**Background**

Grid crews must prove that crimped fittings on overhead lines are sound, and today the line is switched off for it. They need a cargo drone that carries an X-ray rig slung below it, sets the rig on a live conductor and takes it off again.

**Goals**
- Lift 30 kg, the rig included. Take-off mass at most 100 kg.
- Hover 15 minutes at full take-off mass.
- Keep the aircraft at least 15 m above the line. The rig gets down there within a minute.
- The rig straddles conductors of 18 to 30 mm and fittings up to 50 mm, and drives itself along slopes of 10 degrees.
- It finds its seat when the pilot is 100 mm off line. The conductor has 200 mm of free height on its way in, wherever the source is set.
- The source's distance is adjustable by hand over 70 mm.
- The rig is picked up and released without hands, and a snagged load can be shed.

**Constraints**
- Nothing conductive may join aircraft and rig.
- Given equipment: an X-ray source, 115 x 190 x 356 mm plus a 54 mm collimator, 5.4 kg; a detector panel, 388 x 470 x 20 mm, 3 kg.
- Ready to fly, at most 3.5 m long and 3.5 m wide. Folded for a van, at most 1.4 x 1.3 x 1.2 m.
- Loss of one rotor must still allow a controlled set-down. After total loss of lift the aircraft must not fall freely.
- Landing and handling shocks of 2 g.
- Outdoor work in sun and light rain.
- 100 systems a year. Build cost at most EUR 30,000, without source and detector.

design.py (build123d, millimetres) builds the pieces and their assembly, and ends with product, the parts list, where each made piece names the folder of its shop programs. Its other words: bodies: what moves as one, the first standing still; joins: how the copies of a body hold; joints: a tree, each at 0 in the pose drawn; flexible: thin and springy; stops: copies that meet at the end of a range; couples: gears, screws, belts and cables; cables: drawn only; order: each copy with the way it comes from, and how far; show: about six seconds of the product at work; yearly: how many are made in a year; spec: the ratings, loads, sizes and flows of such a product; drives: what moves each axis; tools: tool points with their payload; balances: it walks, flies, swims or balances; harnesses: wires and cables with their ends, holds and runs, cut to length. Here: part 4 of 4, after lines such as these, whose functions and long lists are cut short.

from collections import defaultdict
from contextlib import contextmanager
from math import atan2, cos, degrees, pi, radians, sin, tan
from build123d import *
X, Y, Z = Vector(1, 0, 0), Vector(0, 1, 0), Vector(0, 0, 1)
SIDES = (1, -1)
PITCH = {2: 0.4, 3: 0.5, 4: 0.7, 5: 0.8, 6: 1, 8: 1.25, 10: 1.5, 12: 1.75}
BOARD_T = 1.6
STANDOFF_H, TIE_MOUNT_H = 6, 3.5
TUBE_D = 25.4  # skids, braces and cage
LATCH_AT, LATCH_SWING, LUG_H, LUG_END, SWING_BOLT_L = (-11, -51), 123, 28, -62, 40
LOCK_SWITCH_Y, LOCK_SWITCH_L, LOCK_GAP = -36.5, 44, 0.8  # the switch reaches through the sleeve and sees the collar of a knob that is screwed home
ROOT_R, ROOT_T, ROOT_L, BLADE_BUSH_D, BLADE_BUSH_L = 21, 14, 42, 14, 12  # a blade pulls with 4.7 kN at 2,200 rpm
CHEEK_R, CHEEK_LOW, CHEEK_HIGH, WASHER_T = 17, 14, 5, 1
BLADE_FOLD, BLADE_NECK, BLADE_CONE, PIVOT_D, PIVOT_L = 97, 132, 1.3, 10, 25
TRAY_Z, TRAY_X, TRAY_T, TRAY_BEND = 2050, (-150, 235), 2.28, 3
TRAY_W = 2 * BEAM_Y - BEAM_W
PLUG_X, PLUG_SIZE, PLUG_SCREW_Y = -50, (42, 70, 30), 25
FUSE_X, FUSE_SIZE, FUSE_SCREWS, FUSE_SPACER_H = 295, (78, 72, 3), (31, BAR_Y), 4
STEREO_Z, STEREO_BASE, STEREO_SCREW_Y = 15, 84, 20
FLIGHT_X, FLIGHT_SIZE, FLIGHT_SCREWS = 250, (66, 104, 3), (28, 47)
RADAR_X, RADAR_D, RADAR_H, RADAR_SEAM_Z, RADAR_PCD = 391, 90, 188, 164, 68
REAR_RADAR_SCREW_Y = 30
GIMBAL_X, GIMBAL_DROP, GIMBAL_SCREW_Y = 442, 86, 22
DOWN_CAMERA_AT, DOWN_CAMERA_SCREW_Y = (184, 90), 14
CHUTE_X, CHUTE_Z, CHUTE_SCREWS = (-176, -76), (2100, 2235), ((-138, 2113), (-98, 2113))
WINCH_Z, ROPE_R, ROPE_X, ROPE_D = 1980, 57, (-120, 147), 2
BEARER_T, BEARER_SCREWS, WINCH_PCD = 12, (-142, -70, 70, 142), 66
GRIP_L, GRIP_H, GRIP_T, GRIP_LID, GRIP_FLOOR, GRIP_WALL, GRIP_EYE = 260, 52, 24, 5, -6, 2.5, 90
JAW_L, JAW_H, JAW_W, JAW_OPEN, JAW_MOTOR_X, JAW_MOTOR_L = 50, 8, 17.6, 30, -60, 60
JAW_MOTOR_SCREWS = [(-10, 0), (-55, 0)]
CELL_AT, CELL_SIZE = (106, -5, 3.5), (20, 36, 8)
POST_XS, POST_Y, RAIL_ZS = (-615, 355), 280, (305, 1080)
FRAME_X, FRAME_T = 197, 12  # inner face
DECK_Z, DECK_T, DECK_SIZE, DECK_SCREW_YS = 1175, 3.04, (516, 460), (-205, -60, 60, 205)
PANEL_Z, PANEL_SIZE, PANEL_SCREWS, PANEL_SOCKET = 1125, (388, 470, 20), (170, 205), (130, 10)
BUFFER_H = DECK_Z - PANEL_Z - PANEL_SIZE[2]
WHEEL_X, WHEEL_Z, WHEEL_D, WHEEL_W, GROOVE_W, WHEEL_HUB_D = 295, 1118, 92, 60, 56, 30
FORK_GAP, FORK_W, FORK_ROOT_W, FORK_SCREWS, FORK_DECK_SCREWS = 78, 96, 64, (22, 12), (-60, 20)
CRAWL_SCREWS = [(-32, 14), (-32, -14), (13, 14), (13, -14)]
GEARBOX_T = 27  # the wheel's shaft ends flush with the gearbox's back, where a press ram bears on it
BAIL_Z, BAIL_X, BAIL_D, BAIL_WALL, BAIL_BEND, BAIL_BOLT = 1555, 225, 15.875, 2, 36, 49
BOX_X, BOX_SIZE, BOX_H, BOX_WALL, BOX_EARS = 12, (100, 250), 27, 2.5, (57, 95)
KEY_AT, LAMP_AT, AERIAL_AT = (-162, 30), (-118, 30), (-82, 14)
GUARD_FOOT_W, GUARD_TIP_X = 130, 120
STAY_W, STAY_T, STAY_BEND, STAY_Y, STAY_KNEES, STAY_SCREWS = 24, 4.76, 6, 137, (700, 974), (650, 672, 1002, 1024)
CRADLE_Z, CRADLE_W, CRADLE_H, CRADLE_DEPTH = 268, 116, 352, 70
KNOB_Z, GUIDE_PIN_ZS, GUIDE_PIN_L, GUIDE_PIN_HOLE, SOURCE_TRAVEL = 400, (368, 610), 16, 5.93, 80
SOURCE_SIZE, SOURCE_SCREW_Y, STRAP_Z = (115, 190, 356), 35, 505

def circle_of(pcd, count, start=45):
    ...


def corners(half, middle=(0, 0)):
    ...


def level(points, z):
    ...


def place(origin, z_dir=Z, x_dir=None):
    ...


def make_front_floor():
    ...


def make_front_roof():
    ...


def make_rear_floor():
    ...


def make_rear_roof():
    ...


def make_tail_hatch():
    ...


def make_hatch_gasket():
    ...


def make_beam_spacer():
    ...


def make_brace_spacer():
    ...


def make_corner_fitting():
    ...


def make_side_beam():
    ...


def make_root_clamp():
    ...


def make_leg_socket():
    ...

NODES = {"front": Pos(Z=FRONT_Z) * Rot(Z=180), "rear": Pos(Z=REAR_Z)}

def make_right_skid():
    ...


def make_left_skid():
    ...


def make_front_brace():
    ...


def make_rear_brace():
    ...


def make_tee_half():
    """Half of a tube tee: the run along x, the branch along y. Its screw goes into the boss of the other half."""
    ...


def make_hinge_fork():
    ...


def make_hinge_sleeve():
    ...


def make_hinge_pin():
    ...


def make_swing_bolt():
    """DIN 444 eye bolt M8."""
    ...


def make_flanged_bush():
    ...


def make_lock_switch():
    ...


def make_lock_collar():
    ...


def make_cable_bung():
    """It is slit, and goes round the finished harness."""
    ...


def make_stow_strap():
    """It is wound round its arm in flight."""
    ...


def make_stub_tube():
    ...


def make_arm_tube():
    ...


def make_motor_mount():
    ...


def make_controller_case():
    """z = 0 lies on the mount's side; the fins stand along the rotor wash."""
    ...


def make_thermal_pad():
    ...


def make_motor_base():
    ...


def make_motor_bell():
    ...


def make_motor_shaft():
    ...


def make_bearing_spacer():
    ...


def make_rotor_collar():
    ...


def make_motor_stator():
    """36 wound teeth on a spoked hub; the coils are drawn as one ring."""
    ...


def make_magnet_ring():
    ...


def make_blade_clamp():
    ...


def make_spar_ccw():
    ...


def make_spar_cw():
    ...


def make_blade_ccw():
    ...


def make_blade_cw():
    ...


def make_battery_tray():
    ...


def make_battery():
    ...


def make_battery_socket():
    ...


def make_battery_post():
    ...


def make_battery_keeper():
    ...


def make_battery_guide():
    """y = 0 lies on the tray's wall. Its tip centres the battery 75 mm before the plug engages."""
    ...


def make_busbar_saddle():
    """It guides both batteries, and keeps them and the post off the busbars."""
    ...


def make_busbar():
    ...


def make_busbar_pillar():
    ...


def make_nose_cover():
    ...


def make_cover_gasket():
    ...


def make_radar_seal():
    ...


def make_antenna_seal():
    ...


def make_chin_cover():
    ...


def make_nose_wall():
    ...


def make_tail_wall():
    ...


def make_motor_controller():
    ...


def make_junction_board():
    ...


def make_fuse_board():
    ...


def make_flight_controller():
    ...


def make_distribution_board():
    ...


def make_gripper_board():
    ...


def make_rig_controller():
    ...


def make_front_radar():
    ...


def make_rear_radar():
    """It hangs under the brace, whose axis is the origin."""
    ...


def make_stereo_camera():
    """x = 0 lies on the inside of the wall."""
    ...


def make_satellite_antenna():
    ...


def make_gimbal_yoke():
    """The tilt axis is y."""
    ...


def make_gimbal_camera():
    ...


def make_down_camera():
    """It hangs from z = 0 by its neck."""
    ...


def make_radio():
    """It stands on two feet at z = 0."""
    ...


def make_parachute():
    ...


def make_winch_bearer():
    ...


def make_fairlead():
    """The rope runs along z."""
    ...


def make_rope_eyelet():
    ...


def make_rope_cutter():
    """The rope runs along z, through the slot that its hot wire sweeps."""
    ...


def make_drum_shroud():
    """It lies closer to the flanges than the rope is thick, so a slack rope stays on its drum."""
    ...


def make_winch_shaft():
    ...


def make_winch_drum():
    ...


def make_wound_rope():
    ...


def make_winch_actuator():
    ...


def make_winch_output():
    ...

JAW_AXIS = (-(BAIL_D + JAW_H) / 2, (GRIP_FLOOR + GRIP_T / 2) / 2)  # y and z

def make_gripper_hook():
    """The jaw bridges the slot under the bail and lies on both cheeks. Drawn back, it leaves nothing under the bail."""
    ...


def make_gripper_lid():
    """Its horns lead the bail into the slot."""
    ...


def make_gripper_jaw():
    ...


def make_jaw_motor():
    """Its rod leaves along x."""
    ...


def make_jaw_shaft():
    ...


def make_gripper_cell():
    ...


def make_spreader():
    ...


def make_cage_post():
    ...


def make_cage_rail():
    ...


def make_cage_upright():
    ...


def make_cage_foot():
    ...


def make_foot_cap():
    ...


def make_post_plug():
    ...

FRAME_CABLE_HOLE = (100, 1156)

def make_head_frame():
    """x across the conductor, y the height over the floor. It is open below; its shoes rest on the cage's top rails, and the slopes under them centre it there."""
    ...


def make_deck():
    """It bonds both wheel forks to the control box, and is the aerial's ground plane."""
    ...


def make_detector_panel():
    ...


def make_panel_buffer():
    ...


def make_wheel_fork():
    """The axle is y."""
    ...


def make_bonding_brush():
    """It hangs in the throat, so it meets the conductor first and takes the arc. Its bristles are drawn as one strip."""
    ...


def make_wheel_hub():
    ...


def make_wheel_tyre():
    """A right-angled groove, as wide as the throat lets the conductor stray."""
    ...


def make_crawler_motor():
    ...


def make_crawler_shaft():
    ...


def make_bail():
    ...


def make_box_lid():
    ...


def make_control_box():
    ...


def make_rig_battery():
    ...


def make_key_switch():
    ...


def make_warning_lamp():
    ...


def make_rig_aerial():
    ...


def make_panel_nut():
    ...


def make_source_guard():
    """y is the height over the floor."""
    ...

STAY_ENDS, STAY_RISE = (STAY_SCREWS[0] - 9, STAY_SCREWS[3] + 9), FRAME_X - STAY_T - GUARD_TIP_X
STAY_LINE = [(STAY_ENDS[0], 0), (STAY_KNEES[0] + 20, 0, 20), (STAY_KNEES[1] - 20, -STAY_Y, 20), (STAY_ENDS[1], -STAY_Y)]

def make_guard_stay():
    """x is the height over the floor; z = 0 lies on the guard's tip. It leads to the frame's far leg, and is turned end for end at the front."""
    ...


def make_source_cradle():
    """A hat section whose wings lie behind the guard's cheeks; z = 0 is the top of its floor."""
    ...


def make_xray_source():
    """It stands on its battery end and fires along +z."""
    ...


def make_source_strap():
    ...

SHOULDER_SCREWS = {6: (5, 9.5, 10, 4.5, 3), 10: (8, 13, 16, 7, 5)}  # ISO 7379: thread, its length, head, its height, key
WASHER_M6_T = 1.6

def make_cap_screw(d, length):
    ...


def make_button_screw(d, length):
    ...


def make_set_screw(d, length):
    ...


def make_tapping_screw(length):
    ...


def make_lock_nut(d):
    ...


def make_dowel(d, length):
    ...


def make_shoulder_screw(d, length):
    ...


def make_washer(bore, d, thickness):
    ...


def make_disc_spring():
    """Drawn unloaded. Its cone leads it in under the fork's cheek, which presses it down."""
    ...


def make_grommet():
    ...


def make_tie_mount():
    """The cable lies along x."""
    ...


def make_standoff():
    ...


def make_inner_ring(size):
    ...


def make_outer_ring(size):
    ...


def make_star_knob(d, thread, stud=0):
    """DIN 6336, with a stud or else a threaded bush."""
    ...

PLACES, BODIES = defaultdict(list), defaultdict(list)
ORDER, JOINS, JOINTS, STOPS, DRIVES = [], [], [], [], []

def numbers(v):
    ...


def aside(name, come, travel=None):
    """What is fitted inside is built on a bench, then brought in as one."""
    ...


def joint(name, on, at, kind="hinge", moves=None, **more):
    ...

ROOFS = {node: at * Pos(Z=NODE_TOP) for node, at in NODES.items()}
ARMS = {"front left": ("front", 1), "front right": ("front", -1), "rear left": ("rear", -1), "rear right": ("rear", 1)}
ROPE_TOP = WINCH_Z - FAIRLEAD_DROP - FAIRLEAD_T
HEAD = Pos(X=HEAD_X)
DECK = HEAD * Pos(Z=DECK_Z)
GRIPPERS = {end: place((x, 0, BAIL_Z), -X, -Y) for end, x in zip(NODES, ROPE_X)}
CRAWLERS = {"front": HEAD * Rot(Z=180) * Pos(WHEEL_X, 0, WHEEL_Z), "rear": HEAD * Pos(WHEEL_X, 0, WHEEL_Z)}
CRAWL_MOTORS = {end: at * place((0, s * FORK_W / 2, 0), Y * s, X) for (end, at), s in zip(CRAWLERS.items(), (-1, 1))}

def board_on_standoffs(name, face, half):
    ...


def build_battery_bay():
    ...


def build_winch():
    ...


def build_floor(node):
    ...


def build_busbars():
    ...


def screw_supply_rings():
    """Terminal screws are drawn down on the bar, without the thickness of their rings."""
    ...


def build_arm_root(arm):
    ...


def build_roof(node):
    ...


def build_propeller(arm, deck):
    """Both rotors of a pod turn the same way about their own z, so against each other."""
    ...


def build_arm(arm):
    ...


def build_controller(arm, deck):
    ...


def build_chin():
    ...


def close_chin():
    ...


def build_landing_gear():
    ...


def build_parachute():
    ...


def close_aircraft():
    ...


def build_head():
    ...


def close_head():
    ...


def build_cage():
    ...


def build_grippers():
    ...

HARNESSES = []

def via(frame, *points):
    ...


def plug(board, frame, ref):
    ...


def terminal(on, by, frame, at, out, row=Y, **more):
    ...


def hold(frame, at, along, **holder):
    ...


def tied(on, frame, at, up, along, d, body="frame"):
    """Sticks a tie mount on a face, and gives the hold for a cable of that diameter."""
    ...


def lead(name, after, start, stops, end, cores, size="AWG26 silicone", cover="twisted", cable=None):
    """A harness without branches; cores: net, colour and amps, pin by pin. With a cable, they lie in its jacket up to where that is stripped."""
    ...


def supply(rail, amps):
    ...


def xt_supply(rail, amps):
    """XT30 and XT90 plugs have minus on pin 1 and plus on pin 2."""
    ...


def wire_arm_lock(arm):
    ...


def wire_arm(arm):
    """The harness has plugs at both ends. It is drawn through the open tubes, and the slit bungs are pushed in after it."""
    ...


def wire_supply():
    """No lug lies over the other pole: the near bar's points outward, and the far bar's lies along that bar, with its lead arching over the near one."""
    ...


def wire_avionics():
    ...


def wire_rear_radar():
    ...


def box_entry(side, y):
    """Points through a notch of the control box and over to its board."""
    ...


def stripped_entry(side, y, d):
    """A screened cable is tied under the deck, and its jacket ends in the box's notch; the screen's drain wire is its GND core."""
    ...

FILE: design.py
def wire_head():
    entries = [stripped_entry(-1, 72, 4.2), stripped_entry(1, 72, 4.2), stripped_entry(1, 58.5, 4)]
    on_frame = [tied("Head frame-2", HEAD, (FRAME_X + FRAME_T, y, z), X, along, 4, "rig") for y, z, along in ((205, 1054, Y + Z), (185, 1148, -Y))]
    key_tie = tied("Deck-1", DECK, (-95, 50, 0), -Z, X, 4, "rig")
    after = key_tie["tie"]
    for k, (end, s) in enumerate(zip(CRAWLERS, (-1, 1)), 1):
        cores = [(f"M{k}A", "red", 1.2), (f"M{k}B", "white", 1.2), ("+3V3", "blue", 0.02), ("GND", "black", 0.02), (f"ENC{k}A", "yellow", 0.01), (f"ENC{k}B", "green", 0.01)]
        stops = [*via(HEAD, (s * (FRAME_X + FRAME_T / 2), *FRAME_CABLE_HOLE)), *entries[k - 1]]
        lead(f"{end} crawler", after, terminal("Crawler motor", "lead", CRAWL_MOTORS[end], (-60, 0, 31), Z), stops, plug("Rig controller", DECK, f"J{k + 2}"), cores,
             "0.14 mm2 flex", cable={"kind": "6x0.14 screened robot cable", "d": 4.2})
        ring = terminal(f"Head frame-{k}", "ring M5", HEAD, (s * (FRAME_X + FRAME_T), STAY_Y, STAY_SCREWS[3]), Z, X * s)
        lead(f"{end} stay bond", after, ring, [], terminal(f"Crawler motor-{k}", "ring M4", HEAD, (s * (WHEEL_X + CRAWL_SCREWS[1][0]), FORK_W / 2 + GEARBOX_T, WHEEL_Z + CRAWL_SCREWS[1][1]), -Z, Y),
             [("GND", "green-yellow", 0.1)], "AWG16 silicone", None)
    lead("key switch", after, terminal("Key switch", "lead", DECK, (*KEY_AT, DECK_T - 20), -Z), [key_tie, *box_entry(-1, 50)], plug("Rig controller", DECK, "J2"),
         [("FUSED", "red", 3.5), ("+22V", "orange", 3.5)], "AWG20 silicone")
    lead("lamp", after, terminal("Warning lamp", "lead", DECK, (*LAMP_AT, DECK_T - 20), -Z), box_entry(-1, 60), plug("Rig controller", DECK, "J6"), [("+22V", "red", 0.05), ("LAMP", "black", 0.05)])
    lead("rig battery", after, terminal("Rig battery", "lead", DECK, (BOX_X - 20, -20, BOX_WALL - BOX_H + 21), Z, X), [], plug("Rig controller", DECK, "J1"), xt_supply("+BAT", 3.5), "AWG18 silicone", None)
    module = terminal("Rig controller", "U.FL", PLACES["Rig controller"][0], (6, 45, BOARD_T + 3.3), Z, X, exit=numbers(-Y))
    lead("aerial", after, terminal("Rig aerial", "lead", DECK, (*AERIAL_AT, DECK_T - 12), -Z), box_entry(-1, 55), module, [], cable={"kind": "coax 1.13", "d": 1.13})
    low, high = (Vector(GUARD_TIP_X + STAY_T / 2 + STAY_RISE * (z - STAY_KNEES[0]) / (STAY_KNEES[1] - STAY_KNEES[0]), STAY_W / 2 + 2.5 - y, z) for z, y, _ in STAY_LINE[1:3])
    ties = [hold(HEAD, low + (high - low) * f, (high - low).normalized(), tie="Guard stay-1") for f in (0.3, 0.8)]
    stops = [*via(HEAD, (60, 150, 600)), *ties, *via(HEAD, (FRAME_X + FRAME_T + 4, 166, 975)), *on_frame, *via(HEAD, (FRAME_X + FRAME_T / 2, FRAME_CABLE_HOLE[0] + 5, FRAME_CABLE_HOLE[1] - 4)),
             *entries[2]]
    lead("trigger", after, terminal("Xray source", "lead", HEAD, (30, CRADLE_DEPTH, 560), Y, X), stops, plug("Rig controller", DECK, "J7"),
         [("FIRE", "white", 0.02), ("FIRE_RETURN", "black", 0.02), ("GND", "green-yellow", 0.1)], "0.25 mm2 flex", cable={"kind": "3x0.25 screened robot cable", "d": 4})  # GND bonds the source's case


def wire_detector():
    socket = terminal("Detector panel", "JST GH 4", HEAD, (*PANEL_SOCKET, PANEL_Z + PANEL_SIZE[2]), Z)
    lead("detector", "@detector", socket, box_entry(1, 50), plug("Rig controller", DECK, "J5"), supply("+22V_PANEL", 0.9))


def wire_gripper(end):
    at, top = GRIPPERS[end], GRIP_H / 2 - GRIP_WALL - 3.3
    cell = terminal("Gripper cell", "lead", at, (CELL_AT[0], CELL_AT[1] + CELL_SIZE[1] / 2, CELL_AT[2] + 4), Y, X)
    lead(f"{end} cell", cell["on"], cell, [], plug("Gripper board", at, "J1"), supply("+CELL", 0.9), "AWG28 silicone", None)
    lead(f"{end} jaw", cell["on"], terminal("Jaw motor", "lead", at, (-100, JAW_AXIS[0] + 8, JAW_AXIS[1]), Y, X), via(at, (-34, top, 9), (34, top, 9)), plug("Gripper board", at, "J2"),
         [("M1", "red", 0.6), ("M2", "white", 0.6), ("END", "yellow", 0.01), ("GND", "black", 0.01)], "AWG28 silicone", None)


# The order of assembly

build_battery_bay()
for each in NODES:
    build_floor(each)
build_busbars()
DRUMS = build_winch()
build_chin()
wire_supply()
screw_supply_rings()
for each in ARMS:
    build_arm_root(each)
    wire_arm_lock(each)
for each in NODES:
    build_roof(each)
for each in ARMS:
    build_arm(each)
    build_controller(each, "upper")
    build_controller(each, "lower")
    wire_arm(each)
board_on_standoffs("Flight controller", ROOFS["front"] * Pos(X=FLIGHT_X), FLIGHT_SCREWS)
build_parachute()
wire_avionics()
close_chin()
build_landing_gear()
wire_rear_radar()
close_aircraft()
for each in ARMS:
    build_propeller(each, "upper")
    build_propeller(each, "lower")
with aside("X-ray rig", -Z, 300):
    build_head()
    wire_head()
    close_head()
    wire_detector()
    build_grippers()
    for each in GRIPPERS:
        wire_gripper(each)
with aside("cage", -Z, 1100):
    build_cage()
# The rig swings on the jaws, and leaves the grippers when they are open; it only rests on its stand
joint("bail", "front gripper", place(GRIPPERS["front"].position, -Z), "turn-slide", "rig", about=numbers(X), range={"slide": [0, 300], "turn": [-10, 10]}, comes_out=True,
      after={f"{end} jaw": JAW_OPEN for end in GRIPPERS})
joint("parking", "rig", HEAD * place((0, 0, RAIL_ZS[1]), -Z), "slide", "cage", range=[0, 1100], loose=True)


def copies(name, piece):
    return [at * piece for at in PLACES[name]]


if __name__ == "__main__":
    assembly = Compound(children=[
        *copies("Battery tray", make_battery_tray()),  # Battery tray
        *copies("Side beam", make_side_beam()),  # Side beam
        *copies("Corner fitting", make_corner_fitting()),  # Corner fitting
        *copies("Beam spacer", make_beam_spacer()),  # Beam spacer
        *copies("Battery socket", make_battery_socket()),  # Battery socket
        *copies("Battery post", make_battery_post()),  # Battery post
        *copies("Battery keeper", make_battery_keeper()),  # Battery keeper
        *copies("Front floor", make_front_floor()),  # Front floor
        *copies("Grommet", make_grommet()),  # Grommet
        *copies("Busbar pillar", make_busbar_pillar()),  # Busbar pillar
        *copies("Standoff", make_standoff()),  # Standoff
        *copies("Junction board", make_junction_board()),  # Junction board
        *copies("Nose wall", make_nose_wall()),  # Nose wall
        *copies("Stereo camera", make_stereo_camera()),  # Stereo camera
        *copies("Tapping screw", make_tapping_screw(16)),  # Tapping screw
        *copies("Short tapping screw", make_tapping_screw(13)),  # Short tapping screw
        *copies("Rear floor", make_rear_floor()),  # Rear floor
        *copies("Tail wall", make_tail_wall()),  # Tail wall
        *copies("Winch shaft", make_winch_shaft()),  # Winch shaft
        *copies("Winch drum", make_winch_drum()),  # Winch drum
        *copies("Drum pin", make_dowel(4, 26)),  # Drum pin
        *copies("Wound rope", make_wound_rope()),  # Wound rope
        *copies("Winch bearer", make_winch_bearer()),  # Winch bearer
        *copies("Bearing 6002 outer", make_outer_ring(6002)),  # Bearing 6002 outer
        *copies("Bearing 6002 inner", make_inner_ring(6002)),  # Bearing 6002 inner
        *copies("Winch actuator", make_winch_actuator()),  # Winch actuator
        *copies("Winch output", make_winch_output()),  # Winch output
        *copies("Fairlead", make_fairlead()),  # Fairlead
        *copies("Rope eyelet", make_rope_eyelet()),  # Rope eyelet
        *copies("Drum shroud", make_drum_shroud()),  # Drum shroud
        *copies("Rope cutter", make_rope_cutter()),  # Rope cutter
        *copies("Busbar", make_busbar()),  # Busbar
        *copies("Contact spacer", make_washer(5.3, 10, FUSE_SPACER_H)),  # Contact spacer
        *copies("Fuse board", make_fuse_board()),  # Fuse board
        *copies("Busbar saddle", make_busbar_saddle()),  # Busbar saddle
        *copies("Battery guide", make_battery_guide()),  # Battery guide
        *copies("Distribution board", make_distribution_board()),  # Distribution board
        *copies("Radio", make_radio()),  # Radio
        *copies("Gimbal yoke", make_gimbal_yoke()),  # Gimbal yoke
        *copies("Gimbal camera", make_gimbal_camera()),  # Gimbal camera
        *copies("Down camera", make_down_camera()),  # Down camera
        *copies("Hinge fork", make_hinge_fork()),  # Hinge fork
        *copies("Stub tube", make_stub_tube()),  # Stub tube
        *copies("Cable bung", make_cable_bung()),  # Cable bung
        *copies("Lock switch", make_lock_switch()),  # Lock switch
        *copies("Swing bolt", make_swing_bolt()),  # Swing bolt
        *copies("Latch pin", make_dowel(8, 28)),  # Latch pin
        *copies("Root clamp", make_root_clamp()),  # Root clamp
        *copies("Clamp pin", make_dowel(5, 8)),  # Clamp pin
        *copies("Tie mount", make_tie_mount()),  # Tie mount
        *copies("Front roof", make_front_roof()),  # Front roof
        *copies("Front radar", make_front_radar()),  # Front radar
        *copies("Radar seal", make_radar_seal()),  # Radar seal
        *copies("Satellite antenna", make_satellite_antenna()),  # Satellite antenna
        *copies("Antenna seal", make_antenna_seal()),  # Antenna seal
        *copies("Leg socket", make_leg_socket()),  # Leg socket
        *copies("Rear roof", make_rear_roof()),  # Rear roof
        *copies("Hinge sleeve", make_hinge_sleeve()),  # Hinge sleeve
        *copies("Flanged bush", make_flanged_bush()),  # Flanged bush
        *copies("Arm tube", make_arm_tube()),  # Arm tube
        *copies("Motor mount", make_motor_mount()),  # Motor mount
        *copies("Motor base", make_motor_base()),  # Motor base
        *copies("Bearing spacer", make_bearing_spacer()),  # Bearing spacer
        *copies("Motor shaft", make_motor_shaft()),  # Motor shaft
        *copies("Motor stator", make_motor_stator()),  # Motor stator
        *copies("Rotor collar", make_rotor_collar()),  # Rotor collar
        *copies("Motor bell", make_motor_bell()),  # Motor bell
        *copies("Magnet ring", make_magnet_ring()),  # Magnet ring
        *copies("Hinge pin", make_hinge_pin()),  # Hinge pin
        *copies("Latch knob", make_star_knob(40, 8)),  # Latch knob
        *copies("Lock collar", make_lock_collar()),  # Lock collar
        *copies("Stow strap", make_stow_strap()),  # Stow strap
        *copies("Controller case", make_controller_case()),  # Controller case
        *copies("Thermal pad", make_thermal_pad()),  # Thermal pad
        *copies("Motor controller", make_motor_controller()),  # Motor controller
        *copies("Flight controller", make_flight_controller()),  # Flight controller
        *copies("Parachute", make_parachute()),  # Parachute
        *copies("Chin cover", make_chin_cover()),  # Chin cover
        *copies("Right skid", make_right_skid()),  # Right skid
        *copies("Left skid", make_left_skid()),  # Left skid
        *copies("Front brace", make_front_brace()),  # Front brace
        *copies("Tee half", make_tee_half()),  # Tee half
        *copies("Rear brace", make_rear_brace()),  # Rear brace
        *copies("Rear radar", make_rear_radar()),  # Rear radar
        *copies("Brace spacer", make_brace_spacer()),  # Brace spacer
        *copies("Cover gasket", make_cover_gasket()),  # Cover gasket
        *copies("Nose cover", make_nose_cover()),  # Nose cover
        *copies("Hatch gasket", make_hatch_gasket()),  # Hatch gasket
        *copies("Tail hatch", make_tail_hatch()),  # Tail hatch
        *copies("Battery", make_battery()),  # Battery
        *copies("Battery knob", make_star_knob(40, 8, 20)),  # Battery knob
        *copies("Blade clamp", make_blade_clamp()),  # Blade clamp
        *copies("Blade washer", make_washer(10.5, 30, WASHER_T)),  # Blade washer
        *copies("Blade bush", make_washer(PIVOT_D + 0.04, BLADE_BUSH_D, BLADE_BUSH_L)),  # Blade bush
        *copies("Disc spring", make_disc_spring()),  # Disc spring
        *copies("Spar ccw", make_spar_ccw()),  # Spar ccw
        *copies("Blade ccw", make_blade_ccw()),  # Blade ccw
        *copies("Spar cw", make_spar_cw()),  # Spar cw
        *copies("Blade bolt", make_shoulder_screw(PIVOT_D, PIVOT_L)),  # Blade bolt
        *copies("Blade cw", make_blade_cw()),  # Blade cw
        *copies("Head frame", make_head_frame()),  # Head frame
        *copies("Wheel fork", make_wheel_fork()),  # Wheel fork
        *copies("Wheel hub", make_wheel_hub()),  # Wheel hub
        *copies("Wheel tyre", make_wheel_tyre()),  # Wheel tyre
        *copies("Bearing 608 outer", make_outer_ring(608)),  # Bearing 608 outer
        *copies("Bearing 608 inner", make_inner_ring(608)),  # Bearing 608 inner
        *copies("Crawler motor", make_crawler_motor()),  # Crawler motor
        *copies("Crawler shaft", make_crawler_shaft()),  # Crawler shaft
        *copies("Bonding brush", make_bonding_brush()),  # Bonding brush
        *copies("Source guard", make_source_guard()),  # Source guard
        *copies("Guide pin", make_shoulder_screw(6, GUIDE_PIN_L)),  # Guide pin
        *copies("Guide washer", make_washer(6.4, 18, WASHER_M6_T)),  # Guide washer
        *copies("Source cradle", make_source_cradle()),  # Source cradle
        *copies("Xray source", make_xray_source()),  # Xray source
        *copies("Source strap", make_source_strap()),  # Source strap
        *copies("Slide knob", make_star_knob(32, 6, 16)),  # Slide knob
        *copies("Guard stay", make_guard_stay()),  # Guard stay
        *copies("Control box", make_control_box()),  # Control box
        *copies("Rig controller", make_rig_controller()),  # Rig controller
        *copies("Rig battery", make_rig_battery()),  # Rig battery
        *copies("Deck", make_deck()),  # Deck
        *copies("Key switch", make_key_switch()),  # Key switch
        *copies("Warning lamp", make_warning_lamp()),  # Warning lamp
        *copies("Rig aerial", make_rig_aerial()),  # Rig aerial
        *copies("Panel nut", make_panel_nut()),  # Panel nut
        *copies("Bail", make_bail()),  # Bail
        *copies("Detector panel", make_detector_panel()),  # Detector panel
        *copies("Panel buffer", make_panel_buffer()),  # Panel buffer
        *copies("Box lid", make_box_lid()),  # Box lid
        *copies("Cage post", make_cage_post()),  # Cage post
        *copies("Cage rail", make_cage_rail()),  # Cage rail
        *copies("Cage upright", make_cage_upright()),  # Cage upright
        *copies("Cage foot", make_cage_foot()),  # Cage foot
        *copies("Foot cap", make_foot_cap()),  # Foot cap
        *copies("Post plug", make_post_plug()),  # Post plug
        *copies("Gripper hook", make_gripper_hook()),  # Gripper hook
        *copies("Jaw motor", make_jaw_motor()),  # Jaw motor
        *copies("Jaw shaft", make_jaw_shaft()),  # Jaw shaft
        *copies("Gripper board", make_gripper_board()),  # Gripper board
        *copies("Gripper cell", make_gripper_cell()),  # Gripper cell
        *copies("Gripper lid", make_gripper_lid()),  # Gripper lid
        *copies("Gripper jaw", make_gripper_jaw()),  # Gripper jaw
        *copies("Spreader", make_spreader()),  # Spreader
        *copies("Large washer M6", make_washer(6.4, 18, WASHER_M6_T)),  # Large washer M6
        *copies("Button screw M3x8", make_button_screw(3, 8)),  # Button screw M3x8
        *copies("Button screw M3x10", make_button_screw(3, 10)),  # Button screw M3x10
        *copies("Button screw M3x16", make_button_screw(3, 16)),  # Button screw M3x16
        *copies("Button screw M4x6", make_button_screw(4, 6)),  # Button screw M4x6
        *copies("Button screw M4x8", make_button_screw(4, 8)),  # Button screw M4x8
        *copies("Button screw M4x12", make_button_screw(4, 12)),  # Button screw M4x12
        *copies("Button screw M4x30", make_button_screw(4, 30)),  # Button screw M4x30
        *copies("Button screw M5x12", make_button_screw(5, 12)),  # Button screw M5x12
        *copies("Button screw M5x16", make_button_screw(5, 16)),  # Button screw M5x16
        *copies("Button screw M5x20", make_button_screw(5, 20)),  # Button screw M5x20
        *copies("Button screw M5x25", make_button_screw(5, 25)),  # Button screw M5x25
        *copies("Button screw M5x35", make_button_screw(5, 35)),  # Button screw M5x35
        *copies("Button screw M5x40", make_button_screw(5, 40)),  # Button screw M5x40
        *copies("Button screw M6x8", make_button_screw(6, 8)),  # Button screw M6x8
        *copies("Button screw M6x10", make_button_screw(6, 10)),  # Button screw M6x10
        *copies("Button screw M6x12", make_button_screw(6, 12)),  # Button screw M6x12
        *copies("Button screw M6x16", make_button_screw(6, 16)),  # Button screw M6x16
        *copies("Button screw M6x35", make_button_screw(6, 35)),  # Button screw M6x35
        *copies("Button screw M6x40", make_button_screw(6, 40)),  # Button screw M6x40
        *copies("Button screw M8x25", make_button_screw(8, 25)),  # Button screw M8x25
        *copies("Cap screw M2x6", make_cap_screw(2, 6)),  # Cap screw M2x6
        *copies("Cap screw M2x10", make_cap_screw(2, 10)),  # Cap screw M2x10
        *copies("Cap screw M3x6", make_cap_screw(3, 6)),  # Cap screw M3x6
        *copies("Cap screw M4x16", make_cap_screw(4, 16)),  # Cap screw M4x16
        *copies("Cap screw M4x35", make_cap_screw(4, 35)),  # Cap screw M4x35
        *copies("Cap screw M5x12", make_cap_screw(5, 12)),  # Cap screw M5x12
        *copies("Cap screw M5x35", make_cap_screw(5, 35)),  # Cap screw M5x35
        *copies("Cap screw M5x75", make_cap_screw(5, 75)),  # Cap screw M5x75
        *copies("Cap screw M6x80", make_cap_screw(6, 80)),  # Cap screw M6x80
        *copies("Lock nut M5", make_lock_nut(5)),  # Lock nut M5
        *copies("Lock nut M6", make_lock_nut(6)),  # Lock nut M6
        *copies("Lock nut M10", make_lock_nut(10)),  # Lock nut M10
        *copies("Lock nut M12", make_lock_nut(12)),  # Lock nut M12
        *copies("Set screw M4x8", make_set_screw(4, 8)),  # Set screw M4x8
    ])


def made(names, material, finish, **more):
    return {name: {"folder": name.lower().replace(" ", "_"), "material": material, "finish": finish, **more} for name in names.split(", ")}


def bought(name, grams, finish="black plastic", material="plastic", threads=()):
    return {"bought": name, "grams": grams, "finish": finish, "material": material, **({"threads": list(threads)} if threads else {})}


def threads(points, along, d, length, male=False, pitch=None):
    return [{"male": male, "d": d, "pitch": pitch or PITCH[d], "from": numbers(p), "to": numbers(Vector(p) + along * length)} for p in points]


def standard(name):
    kind, size = name.rsplit(" ", 1)
    return {"bought": f"{STANDARDS[kind]} {size}", "finish": "blackened steel", "material": "stainless steel A2"}


STANDARDS = {"Cap screw": "ISO4762", "Button screw": "ISO7380", "Set screw": "ISO4026", "Lock nut": "ISO7040"}
ORIGIN = [(0, 0, 0)]
BLACK, IVORY = "black anodised", "#e4e0d2 paint"
MOTOR = "frameless outrunner motor kit 100 x 33, 48 rpm/V, 52 V, 4 kW peak"
BEARING_6002, BEARING_608 = "sealed ball bearing 6002-2RS C3, 15 x 32 x 9", "sealed ball bearing 608-2RS C3, 8 x 22 x 7"
WINCH_UNIT = "brushless planetary winch actuator 52 V 400 W, 28 N m at 134 rpm, with driver, holding brake, encoder, geared limit switch, torque sensor and two switched outputs"
GIMBAL = "tilt gimbal camera 12 V 5 W with brushless servo motor"
JAW_UNIT = "micro linear actuator with gear motor and lead screw 3.7 V 0.6 A, 80 N, 6 mm/s, stroke 30, with two end switches"
CRAWL_UNIT = "worm gear motor 24 V 1.2 A, 50:1, 60 rpm, 1.5 N m, with encoder, screened lead and shaft 8 x 100"
LIFT = 180
HOISTED = -degrees(LIFT / ROPE_R)
SPIN = {f"{arm} {deck} rotor": side for arm, (_, side) in ARMS.items() for deck in ("upper", "lower")}


def flying(turns, seconds, **moves):
    rotors = {rotor: 360 * turns * side for rotor, side in SPIN.items()}
    return {"move": rotors | {name.replace("_", " "): value for name, value in moves.items()}, "seconds": seconds, "steady": True}


product = {
    "name": "Coaxial cargo drone with slung X-ray rig",
    "yearly": 100,
    "pieces": {
        **made("Front floor, Front roof, Rear floor, Rear roof, Tail hatch, Side beam, Root clamp, Leg socket, Right skid, Left skid, Front brace, Rear brace, Controller case, "
               "Motor base, Motor bell, Battery post, Battery keeper, Winch bearer, Fairlead, Gripper jaw, Deck, Control box, Box lid", "aluminium 6061-T6", BLACK),
        **made("Corner fitting, Hinge fork, Hinge sleeve, Motor mount, Blade clamp", "aluminium 7075-T6", BLACK),
        **made("Bearing spacer, Rotor collar, Winch shaft", "aluminium 7075-T6", "aluminium"),
        **made("Winch drum, Spreader, Wheel fork, Wheel hub", "aluminium 6061-T6", "aluminium"),
        **made("Battery tray", "aluminium 5052-H32", BLACK),
        **made("Guard stay, Source cradle", "aluminium 5052-H32", "aluminium"),
        **made("Cage post, Cage rail, Cage upright, Cage foot, Bail", "aluminium 6061-T6", IVORY),
        **made("Motor shaft", "stainless steel 303", "stainless steel"),
        **made("Hinge pin", "alloy steel 42CrMo4", "zinc steel"),  # from quenched and tempered bar
        **made("Lock collar", "mild steel S235", "zinc steel"),
        **made("Busbar", "copper", "black paint"),
        **made("Spar ccw, Blade ccw, Spar cw, Blade cw", "PA6-GF30", "#45484a plastic"),
        **made("Tee half", "PA6-GF30", "black plastic"),
        **made("Head frame, Source guard", "phenolic laminate", "#23281f plastic"),
        **made("Busbar pillar, Gripper hook, Gripper lid", "acetal (POM)", "black plastic"),
        **made("Nose cover", "ASA", "#a9adab plastic"),
        **made("Chin cover, Nose wall, Tail wall, Drum shroud, Battery guide, Busbar saddle", "ASA", "#26282a plastic"),
        **made("Cover gasket, Hatch gasket", "foam", "black rubber"),  # closed-cell EPDM
        **made("Wheel tyre", "rubber EPDM", "grey rubber"),  # a conductive compound, bonded with conductive glue
        **made("Motor controller, Fuse board, Junction board, Flight controller, Distribution board, Gripper board, Rig controller", "FR4", "green"),
        "Stub tube": bought("roll-wrapped carbon fibre tube 50 x 44 x 147, cut and drilled by its supplier", 101, material="carbon fibre"),
        "Arm tube": bought("roll-wrapped carbon fibre tube 50 x 44 x 592, cut and drilled by its supplier", 406, material="carbon fibre"),
        "Motor stator": bought(MOTOR, 880, "copper", "copper on silicon steel"),
        "Magnet ring": bought(MOTOR, 370, "steel", "steel and NdFeB"),
        "Bearing 6002 outer": bought(BEARING_6002, 18, "steel", "bearing steel 100Cr6"),
        "Bearing 6002 inner": bought(BEARING_6002, 12, "steel", "bearing steel 100Cr6"),
        "Bearing 608 outer": bought(BEARING_608, 8, "steel", "bearing steel 100Cr6"),
        "Bearing 608 inner": bought(BEARING_608, 4, "steel", "bearing steel 100Cr6"),
        "Flanged bush": bought("flanged composite bush 12 x 14 x 12, flange 20", 4.88, "tin-plated steel", "mild steel strip with sintered bronze and PTFE lining"),
        "Blade washer": bought("steel-backed PTFE thrust washer 10.5 x 30 x 1", 4.2, "tin-plated steel", "mild steel strip with sintered bronze and PTFE lining"),
        "Blade bush": bought("sintered bronze bush 10 x 14 x 12", 6, "bronze", "sintered bronze"),
        "Disc spring": {**bought("stainless disc spring DIN 2093 C, 20 x 10.2 x 0.5", 0.9, "stainless steel", "stainless spring steel 1.4310"), "flexible": True},
        "Blade bolt": bought("shoulder screw ISO 7379 10 x 25, M8, with nylon locking patch", 29, "blackened steel", "steel", threads([(0, 0, -PIVOT_L)], -Z, *SHOULDER_SCREWS[PIVOT_D][:2], True)),
        "Swing bolt": bought("eye bolt DIN 444 M8 x 40 with nylon locking patch", 26, "stainless steel", "stainless steel A2", threads([(SWING_BOLT_L, 0, 0)], -X, 8, 22, True)),
        "Latch knob": bought("star knob 40, M8 threaded bush, DIN 6336", 20.5, threads=threads(ORIGIN, Z, 8, 14)),
        "Battery knob": bought("star knob 40, M8x20 stud with nylon locking patch, DIN 6336", 30, threads=threads(ORIGIN, -Z, 8, 20, True)),
        "Slide knob": bought("star knob 32, M6x16 stud, DIN 6336", 16, threads=threads(ORIGIN, -Z, 6, 16, True)),
        "Lock switch": bought("inductive proximity switch M5 x 44, range 1.5 mm on steel, PNP, 12 V 10 mA, with lead", 5, "stainless steel", "stainless steel",
                              threads(ORIGIN, Z, 5, LOCK_SWITCH_L - 2, True, 0.5)),
        "Latch pin": {"bought": "ISO2338 8x28"}, "Drum pin": {"bought": "ISO2338 4x26"}, "Clamp pin": {"bought": "ISO2338 5x8"},

        "Guide pin": bought("shoulder screw ISO 7379 6 x 16, M5", 7, "stainless steel", "stainless steel A2", threads([(0, 0, -GUIDE_PIN_L)], -Z, *SHOULDER_SCREWS[6][:2], True)),
        "Guide washer": bought("nylon washer 6.4 x 18 x 1.6", 0.4, material="PA6"),
        "Large washer M6": bought("large washer ISO 7093 6.4 x 18 x 1.6", 2.8, "blackened steel", "stainless steel A2"),
        "Tapping screw": {"bought": "TAPPING 4.2x16"}, "Short tapping screw": {"bought": "TAPPING 4.2x13"},
        "Contact spacer": bought("tinned copper spacer 10 x 5.3 x 4", 2, "tin-plated steel", "copper"),
        "Beam spacer": bought("round spacer 9.5 x 6.4 x 25.4", 2.7, "aluminium", "aluminium"),
        "Brace spacer": bought("round spacer 8 x 5.3 x 25.4", 2, "aluminium", "aluminium"),
        "Standoff": bought("male-female hexagon standoff M3 x 6 + 4, 5.5 across flats", 1.3, "brass", "brass", threads(ORIGIN, -Z, 3, 4, True) + threads([(0, 0, STANDOFF_H)], -Z, 3, 5)),
        "Thermal pad": bought("silicone thermal pad 64 x 24 x 3.5, 6 W/mK", 14, "grey rubber", "silicone"),
        "Battery": bought("lithium flight battery 14S 52.2 V 38 Ah with management board, protection, 200 A fuse, thermistors and heater", 11300, "#1e2022 plastic"),
        "Battery socket": bought("battery socket 60 V 200 A with floating contacts, AWG4 leads and data lead", 130, threads=threads([(0, s * PLUG_SCREW_Y, 0) for s in SIDES], Z, 5, 12)),
        "Front radar": bought("phased-array radar 12 V 10 W, front", 480, "#3c403e plastic", threads=threads(level(circle_of(RADAR_PCD, 3, 0), 0), Z, 4, 10)),
        "Rear radar": bought("phased-array radar 12 V 7 W, rear, with lead", 420, threads=threads([(0, s * REAR_RADAR_SCREW_Y, -TUBE_D / 2) for s in SIDES], -Z, 5, 13.3)),
        "Stereo camera": bought("stereo vision module 12 V 2 W", 45, threads=threads([(0, s * STEREO_SCREW_Y, 0) for s in SIDES], -X, 3, 7)),
        "Satellite antenna": bought("RTK satellite antenna with receiver and compass 12 V 1 W", 60, "grey plastic", threads=threads(ORIGIN, Z, 6, 15)),
        "Gimbal yoke": bought(GIMBAL, 110, threads=threads([(0, s * GIMBAL_SCREW_Y, GIMBAL_DROP) for s in SIDES], -Z, 4, 10)),
        "Gimbal camera": bought(GIMBAL, 70),
        "Down camera": bought("downward monitoring camera 12 V 4 W with lead", 260, threads=threads([(0, s * DOWN_CAMERA_SCREW_Y, 0) for s in SIDES], -Z, 4, 10)),
        "Radio": bought("video and control radio 12 V 10 W with built-in antennas and lead", 110),
        "Parachute": bought("cased parachute for 110 kg with its own cell, attitude sensor and trigger lead", 2400,
                            threads=[t for s in SIDES for t in threads([(x, s * (TRAY_W / 2 - TRAY_T), z - CHUTE_Z[0]) for x, z in CHUTE_SCREWS], -Y * s, 5, 12)]),
        "Winch actuator": bought(WINCH_UNIT, 850, BLACK, "aluminium", threads(level(circle_of(WINCH_PCD, 4), 0), Z, 4, 10)),
        "Winch output": bought(WINCH_UNIT, 100, "steel", "steel"),
        "Wound rope": bought("insulating UHMWPE rope 2 mm x 21 m, 4 kN", 52, "grey fabric", "rope"),
        "Rope eyelet": bought("flanged ceramic eyelet 12 x 5", 3, "white plastic", "ceramic"),
        "Rope cutter": bought("hot-wire rope cutter 52 V 1 A in a ceramic case, with lead", 25, material="ceramic"),
        "Cable bung": bought("slit rubber cable grommet for a 44 mm bore, hole 14, 10 thick", 15, "black rubber", "rubber"),
        "Radar seal": bought("self-adhesive closed-cell foam tape 4 x 20 x 295", 3, "black rubber", "foam"),
        "Antenna seal": bought("self-adhesive closed-cell foam tape 4 x 20 x 126", 1.3, "black rubber", "foam"),
        "Grommet": bought("rubber grommet for a 25 mm hole, 25 x 19, 3 mm panel", 3, "black rubber", "rubber") | {"flexible": True},
        "Tie mount": bought("self-adhesive cable tie mount 12.5 x 12.5", 0.3, material="PA6"),
        "Jaw motor": bought(JAW_UNIT, 30, threads=threads(level(JAW_MOTOR_SCREWS, GRIP_FLOOR - JAW_AXIS[1]), Z, 2, 5)),
        "Jaw shaft": bought(JAW_UNIT, 9, "steel", "steel", threads([(JAW_OPEN, 0, 0)], X, 4, 8, True)),
        "Gripper cell": bought("lithium polymer cell 802036, 3.7 V 500 mAh, with protection and thermistor", 11, "aluminium"),
        "Foot cap": bought("rubber ferrule for 25.4 mm tube", 20, "grey rubber", "rubber"),
        "Post plug": bought("rubber plug for 25.4 mm tube", 4, "black rubber", "rubber"),
        "Detector panel": bought("wireless flat-panel X-ray detector 443 x 365, 24 V 20 W", 3000, "#2c302c plastic",
                                 threads=threads(level(corners(PANEL_SCREWS), PANEL_SIZE[2]), -Z, 6, 12)),
        "Panel buffer": bought("rubber buffer mount 20 x 30 M6, stud 10 mm and tapped hole", 22, "grey rubber", "rubber", threads(ORIGIN, -Z, 6, 10, True) + threads([(0, 0, BUFFER_H)], -Z, 6, 8)),
        "Crawler motor": bought(CRAWL_UNIT, 340, "zinc alloy", "zinc alloy"),
        "Crawler shaft": bought(CRAWL_UNIT, 33, "steel", "steel"),
        "Rig battery": bought("lithium battery 6S 22.2 V 3.5 Ah with protection and thermistor", 320, "blue plastic"),
        "Key switch": bought("key switch 19 mm, 30 V 5 A, with leads", 45, threads=threads(ORIGIN, -Z, 19, 20, True, 1)),
        "Warning lamp": bought("LED warning lamp 19 mm, 24 V 1 W, with leads", 25, "#401410 plastic", threads=threads(ORIGIN, -Z, 19, 20, True, 1)),
        "Rig aerial": bought("through-hole antenna 2.4 GHz, 19 mm stud, with U.FL lead", 30, threads=threads(ORIGIN, -Z, 19, 12, True, 1)),
        "Bonding brush": bought("earthing strip brush 54 long with 50 mm stainless bristles", 14, "stainless steel", "stainless steel"),
        "Panel nut": bought("panel nut M19 x 1", 3, "nickel", "brass", threads(ORIGIN, Z, 19, 3, pitch=1)),
        "Xray source": bought("pulsed X-ray source 270 kV with its own battery, shielding and trigger lead", 5400, "#262b20 plastic",
                              threads=threads([(0, s * SOURCE_SCREW_Y, 0) for s in SIDES], Z, 6, 12)),
        "Source strap": bought("hook-and-loop strap 20 x 600", 14, "#8a7a5c fabric", "fabric") | {"flexible": True},
        "Stow strap": bought("hook-and-loop strap 25 x 600", 17, "#c08a68 fabric", "fabric"),
        **{name: standard(name) for name in PLACES if name.rsplit(" ", 1)[0] in STANDARDS},
    },
    "bodies": dict(BODIES),
    # Screws in tapped metal get threadlocker, the controllers' cases and the cable bungs get silicone, and all boards are lacquered, as the nodes are open at their sides
    "joins": JOINS,
    "joints": JOINTS,
    "stops": STOPS,
    # The ratio is that of the full drums; their radius falls to 26 mm, so 20 m take about 76 turns
    "couples": [{"follows": f"{end} rope", "drive": "winch", "ratio": radians(ROPE_R), "drum": drum} for end, drum in zip(GRIPPERS, DRUMS)],
    "drives": DRIVES,
    "tools": [{"on": f"Gripper hook-{k + 1}", "at": [x, 0, BAIL_Z], "payload_kg": 15} for k, x in enumerate(ROPE_X)],
    "balances": True,
    # Rails. 52.2 V: two 14S batteries in parallel on the busbars, 232 A in the loaded hover; their management boards switch it, and their buttons cut all drives.
    #   Every wire that the busbars feed starts at a fuse on one of the two fuse boards: 60 A for each motor, 12 A for the distribution board.
    #   12 V, 3.3 A each: three converters on the distribution board; two back each other up for the flight electronics, and the third feeds radio and cameras.
    #   22.2 V, 5 A: the rig's battery, behind its fuse and key switch. 3.7 V, 0.9 A: a cell in each gripper, behind its switch, charged by USB-C.
    # Eight motors, 29 A each and 70 A for seconds: a motor controller each, by the arm harnesses (AWG10, XT90) and the phase leads (AWG12, MR60).
    # Winch with its brake and encoder, 7.7 A: its own driver, by the winch lead behind a 10 A fuse. Rope cutters, 1 A: that driver's two outputs.
    # Radars, stereo cameras and arm locks: junction boards, by the trunks. Antennas, parachute and battery data: flight controller. Gimbal and down camera: radio.
    #   All share one CAN bus, and the motors' commands have a back-up line of their own.
    # Wheel motors and encoders (1.2 A), detector, lamp, aerial and source trigger: rig controller, by their own leads. Jaw actuators and end switches: gripper boards.
    #   Brushes and tyres bond the forks to the conductor; deck, box, stays, source and the rig's ground are bonded to the forks.
    "cables": [{"d": ROPE_D, "finish": "black rubber", "through": [["frame", [x, 0, ROPE_TOP], [0, 0, -1]], [f"{end} gripper", [x, 0, BAIL_Z + GRIP_EYE + 2], [0, 0, -1]]]}
               for end, x in zip(GRIPPERS, ROPE_X)],
    "harnesses": HARNESSES,
    "order": ORDER,
    "show": [flying(2, 1, camera_tilt=90), flying(5, 1.2, winch=HOISTED, parking=LIFT), flying(8, 1.2, winch=0, parking=0),
             flying(20, 5, front_jaw=JAW_OPEN, rear_jaw=JAW_OPEN, front_wheel=1080, rear_wheel=1080, source_slide=SOURCE_TRAVEL), flying(23, 1.2, winch=HOISTED, **{"bail.slide": LIFT})],
    "spec": {"grams": 89200, "volts": 52.2},
}
